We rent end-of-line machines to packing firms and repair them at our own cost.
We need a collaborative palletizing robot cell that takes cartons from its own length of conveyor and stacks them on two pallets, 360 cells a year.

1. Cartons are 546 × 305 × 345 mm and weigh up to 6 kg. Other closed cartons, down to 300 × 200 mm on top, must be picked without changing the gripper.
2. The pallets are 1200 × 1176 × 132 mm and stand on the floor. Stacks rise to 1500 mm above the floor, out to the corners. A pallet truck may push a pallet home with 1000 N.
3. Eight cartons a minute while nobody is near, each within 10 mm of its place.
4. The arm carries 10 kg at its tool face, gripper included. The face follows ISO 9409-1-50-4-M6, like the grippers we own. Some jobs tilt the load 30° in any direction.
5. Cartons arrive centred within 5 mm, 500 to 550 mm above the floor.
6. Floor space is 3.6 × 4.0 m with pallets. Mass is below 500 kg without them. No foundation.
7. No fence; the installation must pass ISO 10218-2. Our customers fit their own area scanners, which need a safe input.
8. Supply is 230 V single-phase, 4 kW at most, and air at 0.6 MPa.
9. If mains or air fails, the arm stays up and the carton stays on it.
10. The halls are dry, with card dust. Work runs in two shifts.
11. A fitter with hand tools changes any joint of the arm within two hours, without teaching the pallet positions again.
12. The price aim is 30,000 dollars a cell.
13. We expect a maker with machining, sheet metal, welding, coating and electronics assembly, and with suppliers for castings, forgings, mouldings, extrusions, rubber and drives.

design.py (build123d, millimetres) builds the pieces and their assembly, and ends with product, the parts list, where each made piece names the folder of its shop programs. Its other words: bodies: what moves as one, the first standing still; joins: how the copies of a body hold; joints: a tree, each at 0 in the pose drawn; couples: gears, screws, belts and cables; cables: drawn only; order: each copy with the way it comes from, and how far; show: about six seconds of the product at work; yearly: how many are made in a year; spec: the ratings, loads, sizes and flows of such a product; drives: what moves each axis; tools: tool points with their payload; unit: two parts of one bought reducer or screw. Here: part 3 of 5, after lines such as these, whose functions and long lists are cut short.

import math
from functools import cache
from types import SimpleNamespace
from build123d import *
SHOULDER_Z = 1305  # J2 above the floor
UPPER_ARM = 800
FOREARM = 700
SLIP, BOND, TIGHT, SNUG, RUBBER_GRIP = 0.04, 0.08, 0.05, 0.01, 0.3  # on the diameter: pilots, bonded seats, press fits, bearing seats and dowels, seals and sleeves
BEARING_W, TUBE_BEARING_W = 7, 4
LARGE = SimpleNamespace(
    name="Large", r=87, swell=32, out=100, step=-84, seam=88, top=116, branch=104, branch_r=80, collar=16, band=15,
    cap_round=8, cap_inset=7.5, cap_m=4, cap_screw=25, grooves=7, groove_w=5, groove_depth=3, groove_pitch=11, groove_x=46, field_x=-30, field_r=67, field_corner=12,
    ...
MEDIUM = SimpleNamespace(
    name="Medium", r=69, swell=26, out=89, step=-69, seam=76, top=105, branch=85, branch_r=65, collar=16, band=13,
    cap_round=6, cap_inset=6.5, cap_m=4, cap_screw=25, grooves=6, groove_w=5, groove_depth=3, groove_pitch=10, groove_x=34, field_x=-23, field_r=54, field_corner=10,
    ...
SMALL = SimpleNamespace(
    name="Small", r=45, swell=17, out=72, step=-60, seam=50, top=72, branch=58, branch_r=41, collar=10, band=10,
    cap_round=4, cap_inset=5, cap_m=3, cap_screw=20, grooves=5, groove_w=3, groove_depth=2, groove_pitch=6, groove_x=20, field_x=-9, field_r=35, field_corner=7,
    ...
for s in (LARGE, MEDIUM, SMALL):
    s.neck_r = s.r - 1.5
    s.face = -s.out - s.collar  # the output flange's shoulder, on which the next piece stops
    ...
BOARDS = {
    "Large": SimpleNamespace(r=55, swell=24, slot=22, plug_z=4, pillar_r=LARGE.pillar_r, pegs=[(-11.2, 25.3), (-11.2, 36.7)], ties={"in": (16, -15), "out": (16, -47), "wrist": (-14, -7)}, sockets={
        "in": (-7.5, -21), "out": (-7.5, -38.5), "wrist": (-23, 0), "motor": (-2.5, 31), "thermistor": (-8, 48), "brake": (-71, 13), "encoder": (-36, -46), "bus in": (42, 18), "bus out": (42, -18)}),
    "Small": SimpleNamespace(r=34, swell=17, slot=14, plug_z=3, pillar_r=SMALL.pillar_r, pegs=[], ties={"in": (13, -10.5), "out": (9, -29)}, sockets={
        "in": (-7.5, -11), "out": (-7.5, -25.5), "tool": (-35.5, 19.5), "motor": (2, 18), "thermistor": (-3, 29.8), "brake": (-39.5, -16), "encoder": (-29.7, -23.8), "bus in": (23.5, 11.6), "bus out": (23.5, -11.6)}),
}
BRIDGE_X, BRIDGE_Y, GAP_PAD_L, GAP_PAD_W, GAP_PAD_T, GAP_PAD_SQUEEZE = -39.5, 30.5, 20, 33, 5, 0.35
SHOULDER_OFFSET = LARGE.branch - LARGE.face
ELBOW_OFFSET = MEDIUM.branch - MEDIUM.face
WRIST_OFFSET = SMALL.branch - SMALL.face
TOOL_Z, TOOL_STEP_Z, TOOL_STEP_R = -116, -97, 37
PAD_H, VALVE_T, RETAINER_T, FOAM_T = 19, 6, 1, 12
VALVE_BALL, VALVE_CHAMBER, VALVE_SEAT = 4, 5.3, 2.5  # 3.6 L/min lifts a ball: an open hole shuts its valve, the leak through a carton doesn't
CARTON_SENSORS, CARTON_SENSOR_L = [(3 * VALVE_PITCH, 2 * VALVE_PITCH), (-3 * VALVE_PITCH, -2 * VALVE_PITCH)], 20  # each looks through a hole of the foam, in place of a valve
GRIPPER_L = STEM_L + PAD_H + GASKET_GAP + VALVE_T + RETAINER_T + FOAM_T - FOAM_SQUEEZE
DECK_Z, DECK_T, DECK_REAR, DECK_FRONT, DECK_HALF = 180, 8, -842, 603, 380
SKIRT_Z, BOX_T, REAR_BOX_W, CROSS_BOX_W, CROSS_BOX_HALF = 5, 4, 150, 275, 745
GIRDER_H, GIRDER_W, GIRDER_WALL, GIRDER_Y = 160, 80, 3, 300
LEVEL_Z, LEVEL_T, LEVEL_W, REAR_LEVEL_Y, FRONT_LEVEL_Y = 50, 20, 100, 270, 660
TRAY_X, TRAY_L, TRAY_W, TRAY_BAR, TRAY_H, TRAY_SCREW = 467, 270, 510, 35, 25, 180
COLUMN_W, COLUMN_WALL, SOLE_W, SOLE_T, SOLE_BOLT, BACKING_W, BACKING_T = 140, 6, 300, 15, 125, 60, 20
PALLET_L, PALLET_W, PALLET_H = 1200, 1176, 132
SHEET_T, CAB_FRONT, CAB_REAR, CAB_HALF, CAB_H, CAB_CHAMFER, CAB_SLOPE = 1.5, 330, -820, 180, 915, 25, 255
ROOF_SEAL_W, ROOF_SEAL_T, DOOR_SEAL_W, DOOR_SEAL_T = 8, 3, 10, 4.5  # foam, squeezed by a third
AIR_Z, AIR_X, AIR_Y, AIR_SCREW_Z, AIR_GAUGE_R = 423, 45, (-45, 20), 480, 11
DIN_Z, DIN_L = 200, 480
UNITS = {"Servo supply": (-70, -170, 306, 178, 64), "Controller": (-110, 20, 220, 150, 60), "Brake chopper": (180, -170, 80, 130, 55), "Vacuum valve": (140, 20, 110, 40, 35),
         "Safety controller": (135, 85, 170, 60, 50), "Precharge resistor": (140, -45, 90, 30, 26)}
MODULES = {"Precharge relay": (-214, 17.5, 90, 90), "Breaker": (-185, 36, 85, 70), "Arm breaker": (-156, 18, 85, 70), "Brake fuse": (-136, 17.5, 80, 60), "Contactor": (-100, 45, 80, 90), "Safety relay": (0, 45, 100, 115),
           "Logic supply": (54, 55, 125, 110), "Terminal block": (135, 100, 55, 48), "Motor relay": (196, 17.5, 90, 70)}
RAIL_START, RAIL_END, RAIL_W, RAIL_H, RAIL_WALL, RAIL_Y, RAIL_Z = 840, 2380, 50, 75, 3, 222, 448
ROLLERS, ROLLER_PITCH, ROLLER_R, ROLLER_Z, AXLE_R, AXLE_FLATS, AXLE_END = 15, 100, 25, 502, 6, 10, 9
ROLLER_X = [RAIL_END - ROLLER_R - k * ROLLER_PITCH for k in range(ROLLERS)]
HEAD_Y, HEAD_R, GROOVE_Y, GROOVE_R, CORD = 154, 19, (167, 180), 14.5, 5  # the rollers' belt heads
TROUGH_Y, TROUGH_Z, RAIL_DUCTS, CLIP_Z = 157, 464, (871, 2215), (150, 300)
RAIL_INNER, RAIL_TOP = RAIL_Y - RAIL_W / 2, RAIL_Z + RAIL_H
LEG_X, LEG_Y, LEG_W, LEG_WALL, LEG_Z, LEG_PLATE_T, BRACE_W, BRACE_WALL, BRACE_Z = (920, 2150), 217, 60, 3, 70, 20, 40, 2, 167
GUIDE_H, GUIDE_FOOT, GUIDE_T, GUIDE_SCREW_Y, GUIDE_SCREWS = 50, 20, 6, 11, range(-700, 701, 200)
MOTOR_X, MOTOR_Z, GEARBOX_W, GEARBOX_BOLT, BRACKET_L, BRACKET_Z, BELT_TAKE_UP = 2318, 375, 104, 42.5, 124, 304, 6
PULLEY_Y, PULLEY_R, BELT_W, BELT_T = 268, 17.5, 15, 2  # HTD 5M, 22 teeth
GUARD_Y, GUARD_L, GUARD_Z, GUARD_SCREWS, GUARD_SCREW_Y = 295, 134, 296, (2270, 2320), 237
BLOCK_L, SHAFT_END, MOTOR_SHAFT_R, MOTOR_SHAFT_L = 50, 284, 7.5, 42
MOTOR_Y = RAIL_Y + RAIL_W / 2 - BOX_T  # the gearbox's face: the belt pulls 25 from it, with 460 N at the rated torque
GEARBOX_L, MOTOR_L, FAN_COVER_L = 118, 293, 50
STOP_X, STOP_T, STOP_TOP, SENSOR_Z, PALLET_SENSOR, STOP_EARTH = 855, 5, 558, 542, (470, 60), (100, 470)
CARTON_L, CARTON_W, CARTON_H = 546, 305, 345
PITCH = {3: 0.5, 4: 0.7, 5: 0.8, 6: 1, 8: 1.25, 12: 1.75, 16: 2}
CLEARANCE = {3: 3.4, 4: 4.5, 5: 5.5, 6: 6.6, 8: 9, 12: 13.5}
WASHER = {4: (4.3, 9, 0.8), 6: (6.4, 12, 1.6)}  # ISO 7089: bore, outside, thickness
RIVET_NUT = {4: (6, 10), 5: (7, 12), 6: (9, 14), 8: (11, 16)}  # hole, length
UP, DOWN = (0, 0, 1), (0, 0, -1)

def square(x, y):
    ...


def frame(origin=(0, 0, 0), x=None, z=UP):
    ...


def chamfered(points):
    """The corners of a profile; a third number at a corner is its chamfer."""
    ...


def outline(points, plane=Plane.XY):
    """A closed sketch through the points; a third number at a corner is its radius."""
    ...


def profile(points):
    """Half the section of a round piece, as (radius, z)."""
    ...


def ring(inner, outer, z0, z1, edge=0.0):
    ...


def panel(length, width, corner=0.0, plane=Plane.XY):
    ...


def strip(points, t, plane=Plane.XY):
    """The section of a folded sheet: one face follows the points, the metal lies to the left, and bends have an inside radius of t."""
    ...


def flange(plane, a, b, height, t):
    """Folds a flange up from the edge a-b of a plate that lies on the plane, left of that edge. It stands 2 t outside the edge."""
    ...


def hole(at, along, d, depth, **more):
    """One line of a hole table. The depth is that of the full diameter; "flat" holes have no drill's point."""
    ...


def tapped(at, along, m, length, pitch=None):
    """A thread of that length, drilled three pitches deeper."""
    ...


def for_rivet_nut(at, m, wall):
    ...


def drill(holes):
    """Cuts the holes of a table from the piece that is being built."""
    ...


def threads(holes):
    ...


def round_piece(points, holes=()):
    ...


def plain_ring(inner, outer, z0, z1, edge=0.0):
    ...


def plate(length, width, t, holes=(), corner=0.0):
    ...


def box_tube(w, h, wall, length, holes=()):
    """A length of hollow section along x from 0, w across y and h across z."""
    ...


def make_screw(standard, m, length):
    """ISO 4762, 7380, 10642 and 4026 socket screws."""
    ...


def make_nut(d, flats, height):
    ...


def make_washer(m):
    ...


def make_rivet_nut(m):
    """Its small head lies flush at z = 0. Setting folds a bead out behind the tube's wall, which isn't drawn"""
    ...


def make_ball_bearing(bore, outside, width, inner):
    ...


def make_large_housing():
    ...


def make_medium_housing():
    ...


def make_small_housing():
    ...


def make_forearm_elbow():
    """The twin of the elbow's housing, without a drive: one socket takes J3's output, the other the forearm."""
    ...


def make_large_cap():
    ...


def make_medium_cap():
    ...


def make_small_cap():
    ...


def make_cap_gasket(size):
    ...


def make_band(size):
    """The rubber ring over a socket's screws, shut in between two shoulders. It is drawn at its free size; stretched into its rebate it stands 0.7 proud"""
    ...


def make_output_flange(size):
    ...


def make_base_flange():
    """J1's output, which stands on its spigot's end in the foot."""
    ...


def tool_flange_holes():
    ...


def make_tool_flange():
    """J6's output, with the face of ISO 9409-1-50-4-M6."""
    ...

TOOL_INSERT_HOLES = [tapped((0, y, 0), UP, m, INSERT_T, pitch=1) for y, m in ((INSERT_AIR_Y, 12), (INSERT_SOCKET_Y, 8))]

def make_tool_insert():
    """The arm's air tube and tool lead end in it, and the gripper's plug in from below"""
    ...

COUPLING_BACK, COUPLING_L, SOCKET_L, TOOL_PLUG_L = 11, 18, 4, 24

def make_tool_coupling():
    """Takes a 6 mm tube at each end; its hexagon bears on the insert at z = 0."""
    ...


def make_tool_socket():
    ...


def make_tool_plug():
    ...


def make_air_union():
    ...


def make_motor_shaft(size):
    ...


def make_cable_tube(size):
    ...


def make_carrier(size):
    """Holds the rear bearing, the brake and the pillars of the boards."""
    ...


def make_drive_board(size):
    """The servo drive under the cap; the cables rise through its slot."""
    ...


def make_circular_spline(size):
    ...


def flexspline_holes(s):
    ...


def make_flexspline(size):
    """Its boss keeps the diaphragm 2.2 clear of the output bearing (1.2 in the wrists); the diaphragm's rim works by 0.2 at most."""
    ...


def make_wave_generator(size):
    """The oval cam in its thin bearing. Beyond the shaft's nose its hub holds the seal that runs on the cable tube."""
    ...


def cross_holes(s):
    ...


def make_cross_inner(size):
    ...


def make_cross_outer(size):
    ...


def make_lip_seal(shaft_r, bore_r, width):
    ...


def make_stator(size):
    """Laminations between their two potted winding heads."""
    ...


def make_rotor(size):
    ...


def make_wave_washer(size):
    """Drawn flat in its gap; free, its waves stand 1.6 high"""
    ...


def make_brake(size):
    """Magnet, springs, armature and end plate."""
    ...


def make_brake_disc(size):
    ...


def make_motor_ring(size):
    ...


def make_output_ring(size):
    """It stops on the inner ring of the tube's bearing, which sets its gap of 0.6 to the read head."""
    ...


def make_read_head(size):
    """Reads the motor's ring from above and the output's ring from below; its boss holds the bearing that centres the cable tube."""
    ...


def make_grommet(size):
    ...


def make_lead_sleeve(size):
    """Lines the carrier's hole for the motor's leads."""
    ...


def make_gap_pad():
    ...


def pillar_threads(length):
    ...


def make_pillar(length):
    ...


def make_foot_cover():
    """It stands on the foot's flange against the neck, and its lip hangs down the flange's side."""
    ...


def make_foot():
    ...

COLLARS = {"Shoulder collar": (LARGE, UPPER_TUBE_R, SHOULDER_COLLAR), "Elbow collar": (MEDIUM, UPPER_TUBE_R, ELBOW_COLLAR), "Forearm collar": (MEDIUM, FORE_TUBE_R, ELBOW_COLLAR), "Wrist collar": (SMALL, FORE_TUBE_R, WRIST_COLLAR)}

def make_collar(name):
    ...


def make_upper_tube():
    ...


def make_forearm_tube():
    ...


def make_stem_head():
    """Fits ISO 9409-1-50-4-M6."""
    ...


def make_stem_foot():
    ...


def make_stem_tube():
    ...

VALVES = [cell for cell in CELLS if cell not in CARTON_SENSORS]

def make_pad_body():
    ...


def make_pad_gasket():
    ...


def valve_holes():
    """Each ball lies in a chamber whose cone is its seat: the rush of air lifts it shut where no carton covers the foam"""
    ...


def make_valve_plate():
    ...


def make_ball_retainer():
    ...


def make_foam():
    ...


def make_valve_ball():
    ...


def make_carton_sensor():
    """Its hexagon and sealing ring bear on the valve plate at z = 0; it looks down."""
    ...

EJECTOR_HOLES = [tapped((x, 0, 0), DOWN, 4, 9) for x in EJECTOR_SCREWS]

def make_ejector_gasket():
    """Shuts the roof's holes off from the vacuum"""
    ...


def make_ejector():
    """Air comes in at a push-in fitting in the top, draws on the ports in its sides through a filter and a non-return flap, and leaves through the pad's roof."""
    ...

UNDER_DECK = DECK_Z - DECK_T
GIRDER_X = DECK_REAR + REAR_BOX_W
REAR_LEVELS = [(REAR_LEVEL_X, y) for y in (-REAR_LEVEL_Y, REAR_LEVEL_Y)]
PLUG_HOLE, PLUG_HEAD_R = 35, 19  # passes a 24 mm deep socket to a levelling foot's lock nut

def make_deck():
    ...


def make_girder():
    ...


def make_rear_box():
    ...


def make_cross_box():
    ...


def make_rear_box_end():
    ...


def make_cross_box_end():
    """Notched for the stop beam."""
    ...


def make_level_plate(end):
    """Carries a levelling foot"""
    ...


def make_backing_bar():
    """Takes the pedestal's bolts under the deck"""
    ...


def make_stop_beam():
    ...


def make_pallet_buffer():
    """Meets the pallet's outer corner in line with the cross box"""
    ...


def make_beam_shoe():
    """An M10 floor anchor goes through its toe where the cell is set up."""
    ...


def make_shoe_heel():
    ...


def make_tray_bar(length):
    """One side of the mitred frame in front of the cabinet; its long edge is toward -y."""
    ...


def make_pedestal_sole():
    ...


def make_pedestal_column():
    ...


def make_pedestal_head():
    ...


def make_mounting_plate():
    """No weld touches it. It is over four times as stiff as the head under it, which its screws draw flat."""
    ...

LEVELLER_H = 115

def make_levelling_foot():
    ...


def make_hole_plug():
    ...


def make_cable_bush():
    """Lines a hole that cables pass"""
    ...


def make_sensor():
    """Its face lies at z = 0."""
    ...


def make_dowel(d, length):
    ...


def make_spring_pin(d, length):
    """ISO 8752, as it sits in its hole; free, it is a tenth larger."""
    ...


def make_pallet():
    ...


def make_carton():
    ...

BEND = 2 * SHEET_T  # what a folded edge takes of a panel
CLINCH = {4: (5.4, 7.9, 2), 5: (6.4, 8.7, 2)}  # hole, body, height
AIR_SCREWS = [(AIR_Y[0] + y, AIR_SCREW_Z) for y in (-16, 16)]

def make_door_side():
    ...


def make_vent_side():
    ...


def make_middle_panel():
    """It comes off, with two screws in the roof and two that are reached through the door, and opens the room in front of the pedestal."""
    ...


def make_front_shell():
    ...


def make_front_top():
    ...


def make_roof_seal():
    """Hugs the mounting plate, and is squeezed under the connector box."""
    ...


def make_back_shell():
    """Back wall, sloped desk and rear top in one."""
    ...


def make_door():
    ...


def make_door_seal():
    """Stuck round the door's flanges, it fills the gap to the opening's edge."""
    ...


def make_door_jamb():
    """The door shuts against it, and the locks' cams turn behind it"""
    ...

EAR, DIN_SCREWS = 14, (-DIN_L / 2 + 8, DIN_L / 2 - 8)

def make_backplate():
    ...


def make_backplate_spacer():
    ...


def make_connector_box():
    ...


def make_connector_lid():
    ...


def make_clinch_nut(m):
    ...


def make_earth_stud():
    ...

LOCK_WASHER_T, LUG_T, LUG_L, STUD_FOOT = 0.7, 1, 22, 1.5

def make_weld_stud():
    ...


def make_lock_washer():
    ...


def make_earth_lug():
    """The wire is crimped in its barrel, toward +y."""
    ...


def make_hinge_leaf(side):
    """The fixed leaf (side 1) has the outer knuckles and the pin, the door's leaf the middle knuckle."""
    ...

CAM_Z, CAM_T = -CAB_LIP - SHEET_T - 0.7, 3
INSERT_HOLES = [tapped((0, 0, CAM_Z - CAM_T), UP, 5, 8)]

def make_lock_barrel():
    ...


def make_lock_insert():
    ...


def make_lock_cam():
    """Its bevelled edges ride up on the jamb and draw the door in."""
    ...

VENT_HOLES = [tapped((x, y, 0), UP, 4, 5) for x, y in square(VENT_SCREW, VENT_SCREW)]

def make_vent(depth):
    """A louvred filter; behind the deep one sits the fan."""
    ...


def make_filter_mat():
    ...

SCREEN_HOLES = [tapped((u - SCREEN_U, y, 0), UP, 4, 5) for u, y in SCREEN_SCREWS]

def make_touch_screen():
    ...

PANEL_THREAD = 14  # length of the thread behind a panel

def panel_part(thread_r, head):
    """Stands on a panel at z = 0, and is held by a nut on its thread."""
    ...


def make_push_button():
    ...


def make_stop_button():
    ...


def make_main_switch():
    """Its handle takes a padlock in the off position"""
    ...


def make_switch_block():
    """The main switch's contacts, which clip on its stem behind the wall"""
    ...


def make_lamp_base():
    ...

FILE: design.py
@cache
def make_lamp_dome():
    with BuildPart() as piece:
        revolve(outline([(0, 20), (22, 20), (22, 48, 20), (0, 48)], Plane.XZ), Axis.Z)
    return piece.part


@cache
def make_mains_inlet():
    return panel_part(11, [(14.5, 0), (14.5, 4), (11, 4), (11, 16, 1)])


FITTING_L = 18


@cache
def make_air_fitting(bulkhead):
    """Takes the 6 mm tube; the bulkhead one takes a second tube under its panel"""
    with BuildPart() as piece:
        add(make_nut(6, 14, 5))
        revolve(ring(3, 6, -FITTING_L if bulkhead else 5, FITTING_L), Axis.Z)
    return piece.part


@cache
def make_signal_socket():
    return panel_part(8, [(13, 0), (13, 4), (9.5, 4), (9.5, 10), (11.5, 10), (11.5, 24, 1)])


@cache
def make_signal_plug():
    return round_piece([(0, 24), (10.5, 24), (10.5, 34), (5, 38), (4.5, 46), (6, 48), (6, 56, 1.5), (0, 56)])


@cache
def make_gland():
    with BuildPart() as piece:
        revolve(profile([(4.5, -8), (8, -8), (8, 0), (7.6, 0), (7.6, 5.5), (10.6, 5.5), (10.6, 19), (7.6, 25), (4.5, 25)]), Axis.Z)
        add(make_nut(9, 19, 3.5))
    return piece.part


@cache
def make_arm_connector():
    """An angled hybrid socket with its keyed plug: 48 V, the safe rail, earth and bus"""
    with BuildPart() as piece:
        add(panel_part(11, [(15, 0), (15, 50, 3)]))
        with BuildSketch(Plane((0, 0, 36), z_dir=(-1, 0, 0))):
            Circle(10)
        extrude(amount=30)
    return piece.part


AIR_HALF = 28  # half the height of the air unit's bodies


@cache
def make_air_body():
    """Filter-regulator and lubricator, z = 0 at their ports."""
    with BuildPart() as piece:
        for y in AIR_Y:
            extrude(outline(chamfered([(x, y + dy, 8) for x, dy in square(26, 28)])), AIR_HALF, both=True)
        with BuildSketch(Plane.XZ.offset(-AIR_Y[0])):
            Circle(16)
        extrude(amount=AIR_Y[0] - AIR_Y[1])
    return piece.part


AIR_BRACKET_HOLES = [tapped((-AIR_X, y, z - AIR_Z), (1, 0, 0), 5, 4) for y, z in AIR_SCREWS]


@cache
def make_air_bracket():
    with BuildPart() as piece:
        top = AIR_SCREW_Z - AIR_Z + 14
        extrude(outline([(-AIR_X, AIR_HALF), (22, AIR_HALF), (22, AIR_HALF + 2), (4 - AIR_X, AIR_HALF + 2), (4 - AIR_X, top), (-AIR_X, top)], Plane.XZ.offset(-AIR_Y[0])), 26, both=True)
        drill(AIR_BRACKET_HOLES)
    return piece.part


@cache
def make_air_knob():
    return round_piece([(0, 0), (19, 0), (17, 50, 2), (0, 50)])


@cache
def make_air_gauge():
    return round_piece([(0, 0), (AIR_GAUGE_R, 0), (AIR_GAUGE_R, 8, 1), (AIR_GAUGE_R - 2, 8), (AIR_GAUGE_R - 2, 7), (0, 7)])


@cache
def make_air_bowl():
    return round_piece([(0, -88), (10, -88), (20, -78), (20, -8), (22, -8), (22, 0), (0, 0)])


@cache
def make_air_plug():
    """The drain under the filter, and the filler on the lubricator."""
    return round_piece([(0, 0), (11, 0), (8, 16, 1.5), (0, 16)])


@cache
def make_air_coupling():
    with BuildPart() as piece:
        add(make_nut(8, 19, 10))
        revolve(profile([(4, 10), (8, 10), (8, 16), (11, 16), (11, 38, 1), (6, 38), (6, 48), (4, 48)]), Axis.Z)
    return piece.part


@cache
def make_unit(name):
    """A cased unit with two ears and a step for the terminals along its upper edge"""
    length, height, depth = UNITS[name][2:]
    with BuildPart() as piece:
        extrude(panel(length, height), 2, dir=UP)
        extrude(panel(length - 2 * EAR, height), depth, dir=UP)
        with Locations((0, height / 2, depth)):
            Box(length - 2 * EAR - 10, 24, 24, mode=Mode.SUBTRACT)
        drill([hole((side * (length - EAR) / 2, 0, 0), UP, CLEARANCE[4], 2) for side in (1, -1)])
    return piece.part


DIN_HALF, DIN_H = 17.5, 7.5  # EN 60715 top-hat rail 35 x 7.5


@cache
def make_din_rail():
    half = [(13.5, 0), (13.5, DIN_H - 1), (DIN_HALF, DIN_H - 1), (DIN_HALF, DIN_H), (12.5, DIN_H), (12.5, 1)]
    with BuildPart() as piece:
        extrude(outline(half + [(-y, z) for y, z in half[::-1]], Plane.YZ), DIN_L / 2, both=True)
        drill([hole((x, 0, 0), UP, CLEARANCE[4], 1) for x in DIN_SCREWS])
    return piece.part


@cache
def make_module(name):
    """Clips over the rail's lips"""
    width, height, depth = MODULES[name][1:]
    half = [(DIN_HALF, DIN_H), (DIN_HALF, DIN_H - 1), (DIN_HALF - 0.6, DIN_H - 1), (DIN_HALF, 3), (height / 2, 3), (height / 2, 0.7 * depth), (22, 0.7 * depth), (22, depth)]
    with BuildPart() as piece:
        extrude(outline(half + [(-y, z) for y, z in half[::-1]], Plane.YZ), width / 2, both=True)
    return piece.part


# ---------------------------------------------------------------- Conveyor
RAIL_L, RAIL_MIDDLE = RAIL_END - RAIL_START, RAIL_Z + RAIL_H / 2
AXLE_PLAY = 0.8  # each end, for the jig-welded frame
SLOT_W, SLOT_REACH = AXLE_FLATS + 0.4, AXLE_END + AXLE_PLAY
SLOT_FLOOR = ROLLER_Z - AXLE_R - RAIL_MIDDLE


def rail_nuts(side):
    """side is 1 for the rail that carries the drive, -1 for the other."""
    return {4: [(RAIL_L / 2 + x, side * (GUIDE_SCREW_Y - RAIL_W / 2), RAIL_H / 2) for x in GUIDE_SCREWS], 5: [(x - RAIL_START, GUARD_SCREW_Y - RAIL_Y, RAIL_H / 2) for x in GUARD_SCREWS if side > 0]}


def rail_holes(side):
    inner, top, x, z = -side * RAIL_W / 2, RAIL_H / 2, ROLLER_X[0] - RAIL_START, ROLLER_Z - RAIL_MIDDLE
    holes = [for_rivet_nut(at, m, RAIL_WALL) for m, places in rail_nuts(side).items() for at in places]
    holes += [hole((x, inner, z), (0, side, 0), 2 * AXLE_R + 3, RAIL_W if side > 0 else RAIL_WALL), hole((x, 0, -top), UP, CLEARANCE[6], RAIL_WALL)]
    return holes + [tapped((along - RAIL_START, 0, -top), UP, 16, RAIL_WALL, pitch=1.5) for along in RAIL_DUCTS if side > 0]


@cache
def make_rail(side):
    with BuildPart() as piece:
        add(box_tube(RAIL_W, RAIL_H, RAIL_WALL, RAIL_L, rail_holes(side)))
        with BuildSketch(Plane.XY.offset(SLOT_FLOOR)):
            with Locations([(x - RAIL_START, -side * RAIL_W / 2) for x in ROLLER_X[1:]]):
                SlotCenterToCenter(2 * SLOT_REACH, SLOT_W, rotation=90)
        extrude(amount=RAIL_H, mode=Mode.SUBTRACT)
    return piece.part


LEG_L = RAIL_Z - LEG_Z - LEG_PLATE_T
LEG_PLATE_HOLES = [tapped((0, 0, LEG_PLATE_T), DOWN, 16, LEG_PLATE_T)]
STRETCHER_L, CROSS_BRACE_L = LEG_X[1] - LEG_X[0] - LEG_W, 2 * LEG_Y - LEG_W


@cache
def make_leg():
    return box_tube(LEG_W, LEG_W, LEG_WALL, LEG_L)


@cache
def make_leg_plate():
    return plate(LEG_W, LEG_W, LEG_PLATE_T, LEG_PLATE_HOLES)


@cache
def make_brace(length):
    return box_tube(BRACE_W, BRACE_W, BRACE_WALL, length)


STOP_HOLES = [tapped((0, SENSOR_Z - (STOP_TOP + RAIL_Z) / 2, STOP_T), DOWN, 12, STOP_T, pitch=1), tapped((STOP_EARTH[0], STOP_EARTH[1] - (STOP_TOP + RAIL_Z) / 2, STOP_T), DOWN, 6, STOP_T)]


@cache
def make_end_stop():
    return plate(2 * RAIL_INNER, STOP_TOP - RAIL_Z, STOP_T, STOP_HOLES, 2)


GUIDE_HOLES = [hole((x, GUIDE_SCREW_Y, GUIDE_T), DOWN, CLEARANCE[4], GUIDE_T) for x in GUIDE_SCREWS]


@cache
def make_side_guide():
    with BuildPart() as piece:
        extrude(outline([(0, 0), (GUIDE_FOOT, 0), (GUIDE_FOOT, GUIDE_T), (GUIDE_T, GUIDE_T), (GUIDE_T, GUIDE_H), (0, GUIDE_H)], Plane.YZ), RAIL_L / 2, both=True)
        drill(GUIDE_HOLES)
    return piece.part


@cache
def make_belt_trough():
    """Shuts the round belts off from below and from the side; the rollers' heads lie in its notches"""
    notch = 2 * HEAD_R + 3
    with BuildPart() as piece:
        extrude(strip([(RAIL_INNER, TROUGH_Z), (TROUGH_Y + SHEET_T, TROUGH_Z), (TROUGH_Y + SHEET_T, RAIL_TOP - 0.5)], SHEET_T, Plane.YZ.offset(STOP_X + 1)), RAIL_END - STOP_X - 1 - BEND, dir=(1, 0, 0))
        with BuildSketch(Plane.XZ.offset(-TROUGH_Y)):
            with Locations([(x, ROLLER_Z + RAIL_H / 2) for x in ROLLER_X]):
                SlotCenterToCenter(RAIL_H, notch, rotation=90)
            with Locations((ROLLER_X[0], ROLLER_Z - notch / 2)):
                Rectangle(notch, RAIL_H, align=Align.MIN)
        extrude(amount=-SHEET_T, mode=Mode.SUBTRACT)
    return piece.part


@cache
def make_belt_cover():
    """Lies under the far guide, 2.5 below the rollers' tops, and shuts the trough from above and at the infeed"""
    near, start, end = TROUGH_Y - RAIL_INNER, STOP_X + 1 - RAIL_START - RAIL_L / 2, RAIL_L / 2 - BEND
    underside = Plane((0, 0, SHEET_T), x_dir=(1, 0, 0), z_dir=DOWN)
    with BuildPart() as piece:
        extrude(outline([(start, near, 2), (end, near), (end, GUIDE_FOOT, 2), (start, GUIDE_FOOT, 2)]), SHEET_T, dir=UP)
        flange(underside, (end, 1), (end, -near), RAIL_TOP + SHEET_T - TROUGH_Z, SHEET_T)
        drill(GUIDE_HOLES)
    return piece.part


CLIP_BORES, CLIP_OFF = ((0, 6), (-12, 4), (-20, 4)), 6  # x and diameter; off the leg


@cache
def make_cable_clip():
    """Holds the cables of motor and sensor and the earth wire to a leg"""
    with BuildPart() as piece:
        extrude(outline([(-24, 0), (7, 0), (7, 11, 3), (-24, 11, 3)]), 6, both=True)
        drill([hole((x, CLIP_OFF, -6), UP, d, 12) for x, d in CLIP_BORES])
    return piece.part


GEARBOX_BOLTS = square(GEARBOX_BOLT, GEARBOX_BOLT)
MOTOR_FACE = frame((MOTOR_X, MOTOR_Y, MOTOR_Z), x=(-1, 0, 0), z=(0, 1, 0))


@cache
def make_motor_bracket():
    half = BRACKET_L / 2
    with BuildPart() as piece:
        extrude(strip([(half, BOX_T - RAIL_W), (half, BOX_T), (-half, BOX_T), (-half, BOX_T - RAIL_W)], BOX_T, Plane.XY.offset(BRACKET_Z - MOTOR_Z)), RAIL_Z - BRACKET_Z, dir=UP)
        with BuildSketch(Plane.XZ):
            with Locations(GEARBOX_BOLTS):
                SlotCenterToCenter(BELT_TAKE_UP, CLEARANCE[6], rotation=90)  # the motor slides down to tension its belt
            Circle(MOTOR_SHAFT_R + BELT_TAKE_UP / 2 + 1.5)
        extrude(amount=-BOX_T, mode=Mode.SUBTRACT)
    return piece.part


@cache
def make_belt_guard():
    face = Plane((0, GUARD_Y, 0), x_dir=(1, 0, 0), z_dir=(0, -1, 0))
    x0, x1, z0, z1 = RAIL_END - GUARD_L + BEND, RAIL_END - BEND, GUARD_Z + BEND, RAIL_TOP + SHEET_T - BEND
    side = GUARD_Y - RAIL_Y - RAIL_W / 2 - 0.5
    with BuildPart() as piece:
        extrude(outline([(x0, z0), (x1, z0), (x1, z1), (x0, z1)], face), SHEET_T, dir=face.z_dir)
        for a, b, height in (((x0 + 1, z0), (x1 - 1, z0), GUARD_Y - RAIL_INNER), ((x1, z0 + 1), (x1, z1 - 1), side), ((x1 - 1, z1), (x0 + 1, z1), GUARD_Y - GUARD_SCREW_Y + 9), ((x0, z1 - 1), (x0, z0 + 1), side)):
            flange(face, a, b, height, SHEET_T)
        drill([hole((x, GUARD_SCREW_Y, RAIL_TOP), UP, CLEARANCE[5], SHEET_T) for x in GUARD_SCREWS])
    return piece.part


BLOCK_W, BLOCK_H = RAIL_W - 2 * RAIL_WALL - 1, RAIL_H - 2 * RAIL_WALL - 1
BLOCK_Z = RAIL_Z + RAIL_WALL + BLOCK_H / 2  # it stands on the tube's floor
BLOCK_CORNER, BLOCK_SEAT_D, BLOCK_SEAT, BLOCK_BORE_Z = 3.5, 28 - SNUG, 8, ROLLER_Z - BLOCK_Z
BLOCK_HOLES = [hole((0, -BLOCK_W / 2, BLOCK_BORE_Z), (0, 1, 0), 20, BLOCK_W), tapped((0, 0, -BLOCK_H / 2), UP, 6, 16)]


@cache
def make_bearing_block():
    """Plugs a rail's outer end and carries the drive roller on a 6001"""
    with BuildPart() as piece:
        extrude(panel(BLOCK_W, BLOCK_H, BLOCK_CORNER, Plane.YZ), BLOCK_L / 2, both=True)
        drill([*BLOCK_HOLES, hole((0, -BLOCK_W / 2, BLOCK_BORE_Z), (0, 1, 0), BLOCK_SEAT_D, BLOCK_SEAT, flat=True)])
    return piece.part


DRIVE_SHAFT_R = AXLE_R - SLIP / 2
DRIVE_SHAFT_PROFILE = [(0, -RAIL_INNER - 14), (DRIVE_SHAFT_R, -RAIL_INNER - 14, 0.8), (DRIVE_SHAFT_R, SHAFT_END, 0.8), (0, SHAFT_END)]


@cache
def make_drive_shaft():
    return round_piece(DRIVE_SHAFT_PROFILE)


@cache
def make_rail_plug():
    with BuildPart() as piece:
        extrude(panel(RAIL_W, RAIL_H, 2 * RAIL_WALL, Plane.YZ), 2, dir=(-1, 0, 0))
        extrude(panel(RAIL_W - 2 * RAIL_WALL + 1, RAIL_H - 2 * RAIL_WALL + 1, RAIL_WALL + 0.5, Plane.YZ), 12, dir=(1, 0, 0))
    return piece.part


ROLLER_HALF, ROLLER_SCREW_Y = RAIL_INNER - 2, 189
DRIVE_ROLLER_HOLES = [tapped((HEAD_R, 0, ROLLER_SCREW_Y), (-1, 0, 0), 6, HEAD_R - AXLE_R + 1)]


@cache
def make_roller(driven):
    """Two grooves in the head at its far end take the round belts."""
    bore = AXLE_R + (0.01 if driven else 0.05)
    grooves = [p for y in GROOVE_Y for p in ((HEAD_R, y - 4), (GROOVE_R, y - 2.6), (GROOVE_R, y + 2.6), (HEAD_R, y + 4))]
    inside = [(bore, HEAD_Y - 10), (ROLLER_R - 2.5, HEAD_Y - 10), (ROLLER_R - 2.5, 20 - ROLLER_HALF), (bore, 20 - ROLLER_HALF)]
    return round_piece([(bore, -ROLLER_HALF), (ROLLER_R, -ROLLER_HALF, 1.5), (ROLLER_R, HEAD_Y, 1.5), (HEAD_R, HEAD_Y), *grooves, (HEAD_R, ROLLER_HALF, 1), (bore, ROLLER_HALF), *inside], DRIVE_ROLLER_HOLES if driven else ())


@cache
def make_roller_axle():
    end = RAIL_INNER + AXLE_END
    with BuildPart() as piece:
        revolve(ring(0, AXLE_R, -end, end), Axis.Z)
        with Locations([(x, 0, z) for x, z in square(AXLE_FLATS / 2 + 1, end)]):
            Box(2, 2 * AXLE_R, 2 * SLOT_REACH, mode=Mode.SUBTRACT)
    return piece.part


@cache
def make_round_belt():
    with BuildPart() as piece:
        with BuildSketch():
            SlotCenterToCenter(ROLLER_PITCH, 2 * (GROOVE_R + CORD))
            SlotCenterToCenter(ROLLER_PITCH, 2 * GROOVE_R, mode=Mode.SUBTRACT)
        extrude(amount=CORD / 2, both=True)
        fillet(piece.edges().filter_by(Plane.XY), CORD / 2 - 0.3)
    return piece.part


BELT_SPAN = math.hypot(ROLLER_X[0] - MOTOR_X, ROLLER_Z - MOTOR_Z)


@cache
def make_timing_belt():
    """It and its pulleys are drawn at their pitch line, without teeth"""
    with BuildPart() as piece:
        with BuildSketch():
            SlotCenterToCenter(BELT_SPAN, 2 * (PULLEY_R + BELT_T))
            SlotCenterToCenter(BELT_SPAN, 2 * PULLEY_R, mode=Mode.SUBTRACT)
        extrude(amount=BELT_W / 2, both=True)
    return piece.part


HUB_R, HUB_SCREW_Z = 15, -14


def pulley_holes(bore):
    return [tapped((HUB_R, 0, HUB_SCREW_Z), (-1, 0, 0), 5, HUB_R - bore + 1)]


@cache
def make_pulley(bore):
    w, rim = BELT_W / 2 + 0.5, PULLEY_R + 3
    return round_piece([(bore + 0.01, -19), (HUB_R, -19), (HUB_R, -w - 1), (rim, -w - 1), (rim, -w), (PULLEY_R, -w), (PULLEY_R, w), (rim, w), (rim, w + 1), (bore + 0.01, w + 1)], pulley_holes(bore))


GEARBOX_HOLES = [tapped((x, y, 0), DOWN, 6, 14) for x, y in GEARBOX_BOLTS]


@cache
def make_gearmotor():
    """Gearbox, motor with its brake, and fan cover, back from the flange at z = 0."""
    with BuildPart() as piece:
        extrude(panel(GEARBOX_W, GEARBOX_W, 5), GEARBOX_L, dir=DOWN)
        revolve(ring(0, GEARBOX_W / 2 - 3, FAN_COVER_L - MOTOR_L, -GEARBOX_L), Axis.Z)
        extrude(panel(GEARBOX_W, GEARBOX_W, 5, Plane.XY.offset(-MOTOR_L)), FAN_COVER_L, dir=UP)
        drill([*GEARBOX_HOLES, hole((0, 0, 0), DOWN, 2 * MOTOR_SHAFT_R + 0.1, 30, flat=True)])
    return piece.part


@cache
def make_gearmotor_shaft():
    return plain_ring(0, MOTOR_SHAFT_R, -30, MOTOR_SHAFT_L, 0.5)


PICK_X, CARTON_Z = STOP_X + 2 + CARTON_L / 2, ROLLER_Z + ROLLER_R
PICK_Z = CARTON_Z + CARTON_H + GRIPPER_L - TOOL_Z
ASIDE = SHOULDER_OFFSET - ELBOW_OFFSET + WRIST_OFFSET


def arm_angles(x, y, z):
    """The base's turn, and the rise of upper arm and forearm, that bring the wrist's last crossing to this place."""
    ahead = math.sqrt(x * x + y * y - ASIDE**2)
    u, w = ahead - WRIST_OFFSET, z - SHOULDER_Z
    span, line = math.hypot(u, w), math.atan2(w, u)
    at_shoulder = math.acos((UPPER_ARM**2 + span**2 - FOREARM**2) / (2 * UPPER_ARM * span))
    at_wrist = math.acos((FOREARM**2 + span**2 - UPPER_ARM**2) / (2 * FOREARM * span))
    return [math.degrees(a) for a in (math.atan2(y, x) - math.atan2(ASIDE, ahead), line + at_shoulder, line - at_wrist)]


TURN, UPPER_RISE, FORE_RISE = arm_angles(PICK_X, 0, PICK_Z)
X, Y, BACK, NEAR = (1, 0, 0), (0, 1, 0), (-1, 0, 0), (0, -1, 0)
SHOULDER = Pos(0, 0, SHOULDER_Z) * Rot(0, 0, TURN)
UPPER = SHOULDER * Pos(0, SHOULDER_OFFSET, 0) * Rot(0, -UPPER_RISE, 0)
FORE = UPPER * Pos(UPPER_ARM, -ELBOW_OFFSET, 0) * Rot(0, UPPER_RISE - FORE_RISE, 0)
WRIST = FORE * Pos(FOREARM, WRIST_OFFSET, 0) * Rot(0, FORE_RISE, 0)
TOOL = Pos(PICK_X, 0, PICK_Z)
ELBOW = FORE * frame(x=X, z=NEAR)
CABINET = Pos(0, 0, DECK_Z)


def joint(name, size, on, moves, case, case_at, output_at, centre, swing):
    return SimpleNamespace(name=name, s=size, on=on, moves=moves, case=case, output=moves if case == on else on, rotor=f"{name} rotor", at=case_at, output_at=output_at, range=[round(centre - swing, 1), round(centre + swing, 1)], copy={})


AXES = J1, J2, J3, J4, J5, J6 = (
    joint("J1", LARGE, "station", "shoulder", "shoulder", SHOULDER * frame(x=Y), Pos(0, 0, SHOULDER_Z), -TURN, 180),
    joint("J2", LARGE, "shoulder", "upper arm", "upper arm", UPPER * frame(x=X, z=Y), SHOULDER * frame((0, SHOULDER_OFFSET, 0), DOWN, Y), UPPER_RISE - 90, 175),
    joint("J3", MEDIUM, "upper arm", "forearm", "upper arm", UPPER * frame((UPPER_ARM, 0, 0), BACK, Y), FORE * frame((0, ELBOW_OFFSET, 0), X, Y), FORE_RISE - UPPER_RISE, 160),
    joint("J4", SMALL, "forearm", "wrist 1", "forearm", FORE * frame((FOREARM, 0, 0), BACK, NEAR), WRIST * frame((0, -WRIST_OFFSET, 0), X, NEAR), 0, 180),
    joint("J5", SMALL, "wrist 1", "wrist 2", "wrist 1", WRIST * frame(x=NEAR, z=BACK), WRIST * frame(x=DOWN, z=BACK), 0, 180),
    joint("J6", SMALL, "wrist 2", "tool", "wrist 2", WRIST * frame((WRIST_OFFSET, 0, 0), BACK), TOOL, 0, 360),
)

# ---------------------------------------------------------------- The list of pieces
SILVER, LIGHT_GREY, WHITE, BLACK, ANODISED = "#c9cbcc paint", "#d2d3d2 paint", "#ececea paint", "#232425 paint", "#1c1c1e anodised"
ALUMINIUM, CAST, STEEL, SHEET = "aluminium 6061-T6", "aluminium A356", "mild steel S235", "steel DC01"
PIECES, SHAPES = {}, {}


def made(name, material, finish, make, *args, holes=()):
    PIECES[name] = {"folder": name.lower().replace(" ", "_"), "material": material, "finish": finish}
    if threads(holes):
        PIECES[name]["threads"] = threads(holes)
    SHAPES[name] = (make, args)


def bought(name, what, finish, grams, make, *args, material="steel", **more):
    PIECES[name] = {"bought": what, "finish": finish, "material": material, "grams": grams, **more}
    SHAPES[name] = (make, args)


def standard(name, what, make, *args, **more):
    PIECES[name] = {"bought": what, **more}
    SHAPES[name] = (make, args)
    return name


def screw(m, length, kind="Cap"):
    number = {"Cap": "ISO4762", "Button": "ISO7380", "Countersunk": "ISO10642", "Set": "ISO4026"}[kind]
    return standard(f"{kind} screw M{m}x{length}", f"{number} M{m}x{length}", make_screw, number, m, length, finish="stainless steel" if kind == "Button" and m < 8 else "blackened steel")


def dowel(d, length):
    return standard(f"Dowel {d}x{length}", f"ISO2338 {d}x{length}", make_dowel, d, length)


def thread(d, pitch, start, end, male=True):
    return [{"male": male, "d": d, "pitch": pitch, "from": [0, 0, start], "to": [0, 0, end]}]


def shape(name):
    make, args = SHAPES[name]
    return make(*args)


for s, make_housing, make_cap in ((LARGE, make_large_housing, make_large_cap), (MEDIUM, make_medium_housing, make_medium_cap), (SMALL, make_small_housing, make_small_cap)):
    n, g = s.name, s.grams
    made(f"{n} housing", CAST, SILVER, make_housing)
    made(f"{n} cap", ALUMINIUM, SILVER, make_cap)
    made(f"{n} cap gasket", "silicone", "#c4c5c6 plastic", make_cap_gasket, n)
    made(f"{n} band", "rubber NBR", "#d5d6d6 plastic", make_band, n)
    made(f"{n} output flange", "aluminium 7075-T6", "aluminium", make_output_flange, n)
    made(f"{n} motor shaft", "steel C45", "steel", make_motor_shaft, n)
    made(f"{n} cable tube", "stainless steel 420", "stainless steel", make_cable_tube, n)
    made(f"{n} carrier", ALUMINIUM, "aluminium", make_carrier, n)
    gear = f"strain wave reducer size {s.gear}, {s.ratio}:1, hollow"
    bought(f"{n} circular spline", gear, "steel", g["spline"], make_circular_spline, n)
    bought(f"{n} flexspline", gear, "steel", g["flex"], make_flexspline, n, threads=threads(flexspline_holes(s)))
    bought(f"{n} wave generator", gear, "steel", g["wave"], make_wave_generator, n)
    bought("Spring pin {}x{}".format(*s.pin), "slotted spring pin ISO 8752, {} x {}".format(*s.pin), "blackened steel", round(s.pin[0] ** 2 * s.pin[1] / 270, 1), make_spring_pin, *s.pin, material="spring steel")
    cross = f"crossed roller bearing {2 * s.cross_bore} x {2 * s.gear_r} x {s.cross_w} with mounting holes"
    bought(f"{n} output bearing outer", cross, "steel", g["outer"], make_cross_outer, n)
    bought(f"{n} output bearing inner", cross, "steel", g["inner"], make_cross_inner, n, threads=threads(cross_holes(s)))
    motor = f"frameless servo motor {2 * s.stator_r:g} x {s.stator_h} with winding thermistor, 48 V {s.watts} W"
    bought(f"{n} stator", motor, "copper", g["stator"], make_stator, n)
    bought(f"{n} rotor", motor, "blackened steel", g["rotor"], make_rotor, n)
    brake = f"spring-applied brake {s.brake_nm} N m, 48 V 8 W"
    bought(f"{n} brake", brake, "zinc steel", g["brake"], make_brake, n)
    bought(f"{n} brake disc", brake, "#5a4a3a plastic", g["disc"], make_brake_disc, n, material="aluminium")
    for ring_name, inner in (("inner", True), ("outer", False)):
        size = (2 * s.shaft_r, 2 * s.bearing_r, BEARING_W)
        bought(f"{n} shaft bearing {ring_name}", "BEARING 6804" if s is SMALL else f"ball bearing {s.bearing}-2RS, {size[0]} x {size[1]} x {size[2]}", "steel", round(s.shaft_r * (0.6 if inner else 1.1)), make_ball_bearing, *size, inner)
        size = (2 * s.tube_r, 2 * s.tube_bearing_r, TUBE_BEARING_W)
        bought(f"{n} tube bearing {ring_name}", f"ball bearing {s.tube_bearing}-2RS, {size[0]:g} x {size[1]:g} x {size[2]}", "steel", round(s.tube_r * (0.2 if inner else 0.35), 1), make_ball_bearing, *size, inner)
    bought(f"{n} wave washer", f"wave washer for a {s.bearing} bearing", "blackened steel", round(s.bearing_r / 18, 1), make_wave_washer, n, material="spring steel")
    for seal, size in (("output", (s.gear_r - s.seal_w, s.gear_r, s.seal_w)), ("shaft", (s.shaft_r, s.bearing_r, s.shaft_seal)), ("tube", (s.tube_r, s.tube_seal_r, s.tube_seal))):
        bought(f"{n} {seal} seal", f"lip seal {2 * size[0]:g} x {2 * size[1]:g} x {size[2]} NBR", "black rubber", round(size[1] / 4), make_lip_seal, *size, material="rubber NBR")
    bought(f"{n} motor encoder ring", f"magnetic encoder ring {2 * s.ring_r}, incremental", "blackened steel", round(s.ring_r**3 / 500), make_motor_ring, n)
    bought(f"{n} output encoder ring", f"magnetic encoder ring {2 * s.ring_r}, absolute, 19 bit", "blackened steel", round(s.ring_r**2 / 16), make_output_ring, n)
    bought(f"{n} read head", f"dual encoder read head {2 * s.ring_r} with a seat for a {s.tube_bearing} bearing, 5 V 130 mA", "#1d4f8c plastic", s.ring_r, make_read_head, n, material="aluminium")
    bought(f"{n} lead sleeve", f"silicone sleeve {s.lead} x 0.65", "white plastic", 0.2, make_lead_sleeve, n, material="silicone")
    bought(f"{n} grommet", f"edge grommet {2 * s.tube_r:g}", "black rubber", 1, make_grommet, n, material="rubber NBR")
    for length in (s.pillar, s.riser):
        bought(f"Pillar M3x{length}", f"hex pillar M3 x {length}, male-female", "brass", round(0.16 * length, 1), make_pillar, length, material="brass", threads=pillar_threads(length))
for n in BOARDS:
    made(f"{n} drive board", "FR4", "#1f6b3a plastic", make_drive_board, n)
bought("Gap pad", f"soft thermal gap pad {GAP_PAD_L} x {GAP_PAD_W} x {GAP_PAD_T}, 6 W/m K, self-adhesive", "#9aa3b5 plastic", 10, make_gap_pad, material="silicone")
for n in COLLARS:
    made(n, ALUMINIUM, SILVER, make_collar, n)
made("Forearm elbow", CAST, SILVER, make_forearm_elbow)
made("Foot", CAST, BLACK, make_foot)
made("Foot cover", ALUMINIUM, BLACK, make_foot_cover)
made("Upper tube", ALUMINIUM, ANODISED, make_upper_tube)
made("Forearm tube", ALUMINIUM, ANODISED, make_forearm_tube)
made("Base flange", "aluminium 7075-T6", "aluminium", make_base_flange)
made("Tool flange", "aluminium 7075-T6", "aluminium", make_tool_flange, holes=tool_flange_holes())

made("Tool insert", ALUMINIUM, "aluminium", make_tool_insert, holes=TOOL_INSERT_HOLES)
bought("Tool coupling", "bulkhead push-in union 6, M12 x 1", "chrome", 16, make_tool_coupling, material="brass", threads=thread(12, 1, 0, -COUPLING_BACK))
TOOL_CONNECTOR = "circular connector M8, 5 poles, keyed, with plug"
bought("Tool socket", TOOL_CONNECTOR, "chrome", 5, make_tool_socket, material="brass", threads=thread(8, 1, 0, -COUPLING_BACK))
bought("Tool plug", TOOL_CONNECTOR, "black plastic", 3, make_tool_plug, material="PA6")
bought("Air union", "straight push-in union 6", "black plastic", 4, make_air_union, material="PBT-GF30")
for n, make in (("Stem head", make_stem_head), ("Stem tube", make_stem_tube), ("Stem foot", make_stem_foot), ("Pad body", make_pad_body)):
    made(n, ALUMINIUM, ANODISED, make)
made("Valve plate", ALUMINIUM, ANODISED, make_valve_plate, holes=valve_holes())
made("Pad gasket", "rubber NBR", "black rubber", make_pad_gasket)
made("Ejector gasket", "rubber NBR", "black rubber", make_ejector_gasket)
made("Ball retainer", "aluminium 5052-H32", ANODISED, make_ball_retainer)
made("Foam", "foam", "black rubber", make_foam)
bought("Valve ball", f"polypropylene ball {VALVE_BALL}", "white plastic", 0.03, make_valve_ball, material="PP", rattles=True)
bought("Ejector", "multistage vacuum ejector, 0.6 MPa, 300 L/min, with filter, non-return flap, vacuum switch, vent valve 12 V 1 W, M8 socket and two sensor ports", "aluminium", 190, make_ejector, material="aluminium", threads=threads(EJECTOR_HOLES))
bought("Carton sensor", f"miniature photoelectric sensor M5 x {CARTON_SENSOR_L}, sealed, range 15 mm, 12 V 0.15 W", "chrome", 4, make_carton_sensor, material="brass", threads=thread(5, 0.5, 0, -VALVE_T))
for n, make, args in (("Deck", make_deck, ()), ("Girder", make_girder, ()), ("Rear box", make_rear_box, ()), ("Rear box end", make_rear_box_end, ()), ("Cross box", make_cross_box, ()), ("Cross box end", make_cross_box_end, ()),
                      ("Rear level plate", make_level_plate, ("Rear",)), ("Front level plate", make_level_plate, ("Front",)), ("Backing bar", make_backing_bar, ()),
                      ("Pedestal sole", make_pedestal_sole, ()), ("Pedestal column", make_pedestal_column, ()), ("Pedestal head", make_pedestal_head, ()), ("Mounting plate", make_mounting_plate, ())):
    made(n, STEEL, BLACK, make, *args)
for n, make, args in (("Stop beam", make_stop_beam, ()), ("Pallet buffer", make_pallet_buffer, ()), ("Beam shoe", make_beam_shoe, ()), ("Shoe heel", make_shoe_heel, ())):
    made(n, STEEL, LIGHT_GREY, make, *args)
for n, length in (("Long tray bar", TRAY_W), ("Short tray bar", TRAY_L)):
    made(n, ALUMINIUM, LIGHT_GREY, make_tray_bar, length)
for n, make, args in (("Near rail", make_rail, (-1,)), ("Drive rail", make_rail, (1,)), ("Leg", make_leg, ()), ("Leg plate", make_leg_plate, ()), ("Stretcher", make_brace, (STRETCHER_L,)),
                      ("Cross brace", make_brace, (CROSS_BRACE_L,)), ("End stop", make_end_stop, ()), ("Motor bracket", make_motor_bracket, ()), ("Backplate spacer", make_backplate_spacer, ())):
    made(n, STEEL, WHITE, make, *args)
for n, make in (("Door side", make_door_side), ("Vent side", make_vent_side), ("Middle panel", make_middle_panel), ("Front shell", make_front_shell), ("Front top", make_front_top),
                ("Back shell", make_back_shell), ("Door", make_door), ("Door jamb", make_door_jamb), ("Belt guard", make_belt_guard), ("Belt trough", make_belt_trough)):
    made(n, SHEET, WHITE, make)
made("Belt cover", SHEET, BLACK, make_belt_cover)
made("Connector box", SHEET, BLACK, make_connector_box)
made("Connector lid", SHEET, BLACK, make_connector_lid)
made("Roof seal", "foam", "black rubber", make_roof_seal)
made("Backplate", "galvanised steel DX51D", "zinc steel", make_backplate)
made("Side guide", "HDPE", "#8fdc7f plastic", make_side_guide)
made("Bearing block", ALUMINIUM, WHITE, make_bearing_block)
made("Drive shaft", "hardened shaft steel", "steel", make_drive_shaft)
bought("Levelling foot", "levelling foot 80, M16 x 90, with a hexagon socket", "stainless steel", 420, make_levelling_foot, threads=thread(16, 2, 28, LEVELLER_H))
standard("Lock nut M16", "ISO4035 M16", make_nut, 16, 24, 8)
standard("Thin nut M12", "ISO4035 M12x1", make_nut, 12, 18, 6)
for m in WASHER:
    standard(f"Washer M{m}", f"ISO7089 M{m}", make_washer, m)
for m, (d, length) in RIVET_NUT.items():
    bought(f"Rivet nut M{m}", f"blind rivet nut M{m}, small head", "zinc steel", round(d * d * length / 400, 1), make_rivet_nut, m, threads=thread(m, PITCH[m], m + 2 - length, -length, False))
for m in CLINCH:
    standard(f"Clinch nut M{m}", f"CLINCH M{m}", make_clinch_nut, m)
standard("Gland", "GLAND M16", make_gland, finish="black plastic")
standard("Roller bearing inner", "BEARING 6001", make_ball_bearing, 12, 28, 8, True)
standard("Roller bearing outer", "BEARING 6001", make_ball_bearing, 12, 28, 8, False)
standard("Earth stud", "STUD M6x16", make_earth_stud)
standard("Earth nut", "ISO4032 M6", make_nut, 6, 10, 5.2)
bought("Weld stud", "weld stud M6 x 14 with a contact flange", "copper", 3.5, make_weld_stud, threads=thread(6, 1, STUD_FOOT, 14))
bought("Earth lock washer", "toothed lock washer 6.4, DIN 6798", "zinc steel", 0.3, make_lock_washer)
bought("Earth lug", "ring lug M6, 4 mm2", "copper", 2.5, make_earth_lug, material="copper")
bought("Hole plug", f"hole plug {PLUG_HOLE}", "black rubber", 8, make_hole_plug, material="rubber NBR")
bought("Cable bush", "grommet 22", "black rubber", 2, make_cable_bush, material="rubber NBR")
bought("Cable clip", "self-adhesive clip for three cables", "white plastic", 3, make_cable_clip, material="PA6")
bought("Sensor", "photoelectric sensor M12, 24 V 0.5 W", "chrome", 30, make_sensor, material="brass", threads=thread(12, 1, 0, 40))
bought("Pallet", f"plastic pallet {PALLET_L} x {PALLET_W}", "#38393a plastic", 18000, make_pallet, material="HDPE", prop=True)
bought("Carton", "carton 546 x 305 x 345", "#c9ae7c paint", 600, make_carton, material="card", prop=True)
for d, flats in ((22, 27), (16, 20)):
    bought(f"Panel nut M{d}", f"panel nut M{d} x 1.5", "zinc steel", 6, make_nut, d, flats, 4, threads=thread(d, 1.5, 0, 4, False))
bought("Fixed hinge leaf", "butt hinge 50 x 50", "stainless steel", 35, make_hinge_leaf, 1)
bought("Door hinge leaf", "butt hinge 50 x 50", "stainless steel", 25, make_hinge_leaf, -1)
bought("Lock barrel", "quarter-turn cabinet lock", "black plastic", 25, make_lock_barrel, material="zinc", threads=thread(22, 1.5, 0, CAM_Z + 0.2))
bought("Lock insert", "quarter-turn cabinet lock", "black plastic", 15, make_lock_insert, material="zinc", threads=threads(INSERT_HOLES))
bought("Lock cam", "cam 41 for a cabinet lock", "zinc steel", 18, make_lock_cam)
bought("Filter fan", "filter fan 150 with threaded inserts, 24 V 5 W", "#e4e2da plastic", 450, make_vent, 45, material="ABS", threads=threads(VENT_HOLES))
bought("Outlet filter", "outlet filter 150 with threaded inserts", "#e4e2da plastic", 150, make_vent, 15, material="ABS", threads=threads(VENT_HOLES))
for n in ("Filter fan", "Outlet filter"):
    bought(f"{n} mat", PIECES[n]["bought"], "white plastic", 5, make_filter_mat, material="felt")
bought("Touch screen", "touch panel 12 inch, 24 V 15 W", "#22262b plastic", 1800, make_touch_screen, material="PC-ABS", threads=threads(SCREEN_HOLES))
bought("Push button", "push button 22, 24 V", "#3f9b4f plastic", 30, make_push_button, material="PA6", threads=thread(22, 1.5, 0, -PANEL_THREAD))
bought("Enabling switch", "three-position enabling switch 22, two channels, 24 V", "black plastic", 35, make_push_button, material="PA6", threads=thread(22, 1.5, 0, -PANEL_THREAD))
bought("Stop button", "emergency stop button 22, two channels, 24 V", "#c8201a plastic", 50, make_stop_button, material="PA6", threads=thread(22, 1.5, 0, -PANEL_THREAD))
bought("Door seal", f"self-adhesive sealing strip {DOOR_SEAL_W} x {DOOR_SEAL_T}, EPDM foam", "black rubber", 19, make_door_seal, material="foam")
MAIN_SWITCH = "main switch, 2 poles, 230 V 32 A, padlockable"
bought("Main switch", MAIN_SWITCH, "#c8201a plastic", 60, make_main_switch, material="PA6 V0", threads=thread(22, 1.5, 0, -PANEL_THREAD))
bought("Main switch block", MAIN_SWITCH, "#55595e plastic", 130, make_switch_block, material="PA6 V0")
bought("Lamp base", "dome signal lamp 45, 24 V 1 W", "black plastic", 35, make_lamp_base, material="PC", threads=thread(22, 1.5, 0, -PANEL_THREAD))
bought("Lamp dome", "dome signal lamp 45, 24 V 1 W", "white plastic", 15, make_lamp_dome, material="PC")
bought("Mains inlet", "mains inlet plug M22, 2 poles and earth, 250 V 25 A", "black plastic", 35, make_mains_inlet, material="PA6 V0", threads=thread(22, 1.5, 0, -PANEL_THREAD))
bought("Signal socket", "circular connector M16 with plug", "chrome", 30, make_signal_socket, material="brass", threads=thread(16, 1.5, 0, -PANEL_THREAD))
bought("Signal plug", "circular connector M16 with plug", "black plastic", 8, make_signal_plug, material="PA6")
bought("Arm connector", "hybrid connector M23, angled, 48 V 45 A", "chrome", 160, make_arm_connector, material="zinc", threads=thread(22, 1.5, 0, -PANEL_THREAD))
AIR_UNIT = "filter-regulator and lubricator G1/4 with bracket, 1 MPa"
bought("Air unit body", AIR_UNIT, "#1538c8 paint", 420, make_air_body, material="aluminium")
bought("Air unit bracket", AIR_UNIT, "zinc steel", 90, make_air_bracket, threads=threads(AIR_BRACKET_HOLES))
bought("Air unit knob", AIR_UNIT, "black plastic", 25, make_air_knob, material="ABS")
bought("Air unit gauge", AIR_UNIT, "chrome", 12, make_air_gauge, material="brass")
bought("Air unit bowl", AIR_UNIT, "aluminium", 50, make_air_bowl, material="aluminium")
bought("Air unit plug", AIR_UNIT, "black plastic", 4, make_air_plug, material="ABS")
bought("Air unit outlet", AIR_UNIT, "chrome", 15, make_air_fitting, False, material="brass")
bought("Air bulkhead", "bulkhead push-in fitting 6, M12 x 1", "chrome", 25, make_air_fitting, True, material="brass", threads=thread(12, 1, 0, -FITTING_L))
bought("Air unit coupling", AIR_UNIT, "chrome", 45, make_air_coupling, material="brass")
for n, what, finish, grams in (("Servo supply", "power supply 230 V to 48 V, 3000 W, with power-fail signal", "aluminium", 4000), ("Controller", "motion controller with CAN bus, 24 V 30 W", "#30343a paint", 1500),
                               ("Brake chopper", "braking chopper 52 V, 200 W", "aluminium", 600), ("Vacuum valve", "bistable solenoid valve 3/2 with pressure switch, 24 V 2 W", "aluminium", 220),
                               ("Safety controller", "safety controller, PL d, two processors, safe CAN, six two-channel inputs, four safe outputs, 24 V 6 W", "#e5c51c plastic", 450),
                               ("Precharge resistor", "wirewound resistor in an aluminium case, 22 ohm 50 W", "aluminium", 90)):
    bought(n, what, finish, grams, make_unit, n, material="aluminium")
for n, what, finish, grams in (("Breaker", "circuit breaker 2 pole, 230 V 20 A, with 30 mA residual current trip", "white plastic", 240), ("Arm breaker", "DC circuit breaker, 60 V 40 A", "white plastic", 120),
                               ("Brake fuse", "fuse 2 A in a rail holder, 60 V DC", "white plastic", 60), ("Contactor", "DC contactor 60 V 80 A with mirror contact, coil 24 V 4 W", "#55595e plastic", 380),
                               ("Safety relay", "safety relay, two two-channel inputs, two instant outputs and four delayed by 0.8 s, 6 A, 24 V 3 W", "#e5c51c plastic", 330),
                               ("Precharge relay", "force-guided relay 60 V 6 A DC, coil 24 V 1 W", "#55595e plastic", 90),
                               ("Logic supply", "power supply 230 V to 24 V, 240 W, buffered for 1 s", "aluminium", 900), ("Terminal block", "terminal block row with earth terminals", "#9a9c9e plastic", 250),
                               ("Motor relay", "solid-state relay 230 V 5 A with a 2 A fuse, input 24 V", "#30343a plastic", 110)):
    bought(n, what, finish, grams, make_module, n, material="PA6 V0")
bought("DIN rail", "top-hat rail 35 x 7.5, EN 60715", "zinc steel", 150, make_din_rail)
bought("Rail plug", "tube end plug 75 x 50", "white plastic", 40, make_rail_plug, material="TPE")
bought("Roller", "conveyor roller 50 x 390 with bearings, two grooves", "#3b3d40 plastic", 750, make_roller, False)
bought("Roller axle", "conveyor roller 50 x 390 with bearings, two grooves", "zinc steel", 360, make_roller_axle)
bought("Drive roller", "drive roller 50 x 390, bore 12, two grooves", "#3b3d40 plastic", 900, make_roller, True, threads=threads(DRIVE_ROLLER_HOLES))
bought("Round belt", "round belt 5 x 280, polyurethane", "black rubber", 7, make_round_belt, material="TPU")  # stretched by a tenth
bought("Timing belt", "timing belt HTD 5M 375 x 15", "black rubber", 22, make_timing_belt, material="rubber CR")
for n, bore in (("Motor pulley", MOTOR_SHAFT_R), ("Roller pulley", AXLE_R)):
    bought(n, f"timing pulley HTD 5M, 22 teeth, bore {2 * bore:g}", "aluminium", 65, make_pulley, bore, material="aluminium", threads=threads(pulley_holes(bore)))
GEARMOTOR = f"geared motor 230 V 120 W, 12.5:1, shaft {2 * MOTOR_SHAFT_R:g} x {MOTOR_SHAFT_L}, with brake, capacitor and thermal protector"
bought("Gearmotor", GEARMOTOR, "#4c4e51 paint", 5900, make_gearmotor, threads=threads(GEARBOX_HOLES))
bought("Gearmotor shaft", GEARMOTOR, "steel", 100, make_gearmotor_shaft)

# ---------------------------------------------------------------- Where each copy stands, in the order of assembly
PLACES, BODIES, JOINS = {}, {"station": []}, []


def copy_of(piece, place, body="station"):
    PLACES.setdefault(piece, []).append(place)
    BODIES.setdefault(body, []).append(name := f"{piece}-{len(PLACES[piece])}")
    return name


def way(place, direction=UP):
    return [round(v, 6) for v in (place * Pos(direction)).position - place.position]


def join(how, first, *others):
    JOINS.extend([first, other, how] for other in others)


class Group:
    """What is built aside, step by step."""

    def __init__(self, name):
        self.name, self.steps = name, []

    def step(self, names, side=None, travel=60, **more):
        self.steps.append({"put": list(names), **({"from": list(side), "travel": travel} if side else {}), **more})
        return names

    def put(self, piece, place, side=None, travel=60, body="station", **more):
        return self.step([copy_of(piece, place, body)], side, travel, **more)[0]

    def put_all(self, piece, places, side, travel=60, body="station", **more):
        return self.step([copy_of(piece, place, body) for place in places], side, travel, **more)

    def drive(self, piece, places, body="station", travel=None, then=()):
        """Screws and nuts come along their own z; those that point the same way go in together. then: the rest of their way out."""
        names, travel = [], travel or 15 + round(abs(shape(piece).bounding_box().min.Z))
        for side in dict.fromkeys(tuple(way(place)) for place in places):
            batch = [copy_of(piece, place, body) for place in places if tuple(way(place)) == side]
            names += self.step(batch, path=[[travel * v for v in side], *then]) if then else self.step(batch, side, travel)
        return names

    def take(self, group, side=None, travel=60):
        self.steps.append({"group": group.name, "steps": group.steps})
        self.step([f"@{group.name}"], side, travel)


FLIP = Rot(180, 0, 0)
cell = Group("cell")

# Base, welded
base = Group("base")
deck = base.put("Deck", Location())
rear_box = base.put("Rear box", Pos(DECK_REAR, 0, 0), DOWN, 200)
girders = base.put_all("Girder", [Pos(GIRDER_X, y, UNDER_DECK - GIRDER_H / 2) for y in (-GIRDER_Y, GIRDER_Y)], DOWN, 200)
backing = base.put_all("Backing bar", [Pos(x, 0, UNDER_DECK - BACKING_T) for x in (-SOLE_BOLT, SOLE_BOLT)], DOWN, 200)
cross_box = base.put("Cross box", Pos(DECK_FRONT, 0, 0), X)
join("weld", deck, rear_box, cross_box, *girders, *backing)
for girder in girders:
    join("weld", girder, *backing)
join("weld", rear_box, *girders, *base.put_all("Rear level plate", [Pos(DECK_REAR + REAR_BOX_W / 2, y, LEVEL_Z) for _, y in REAR_LEVELS], DOWN, 80))
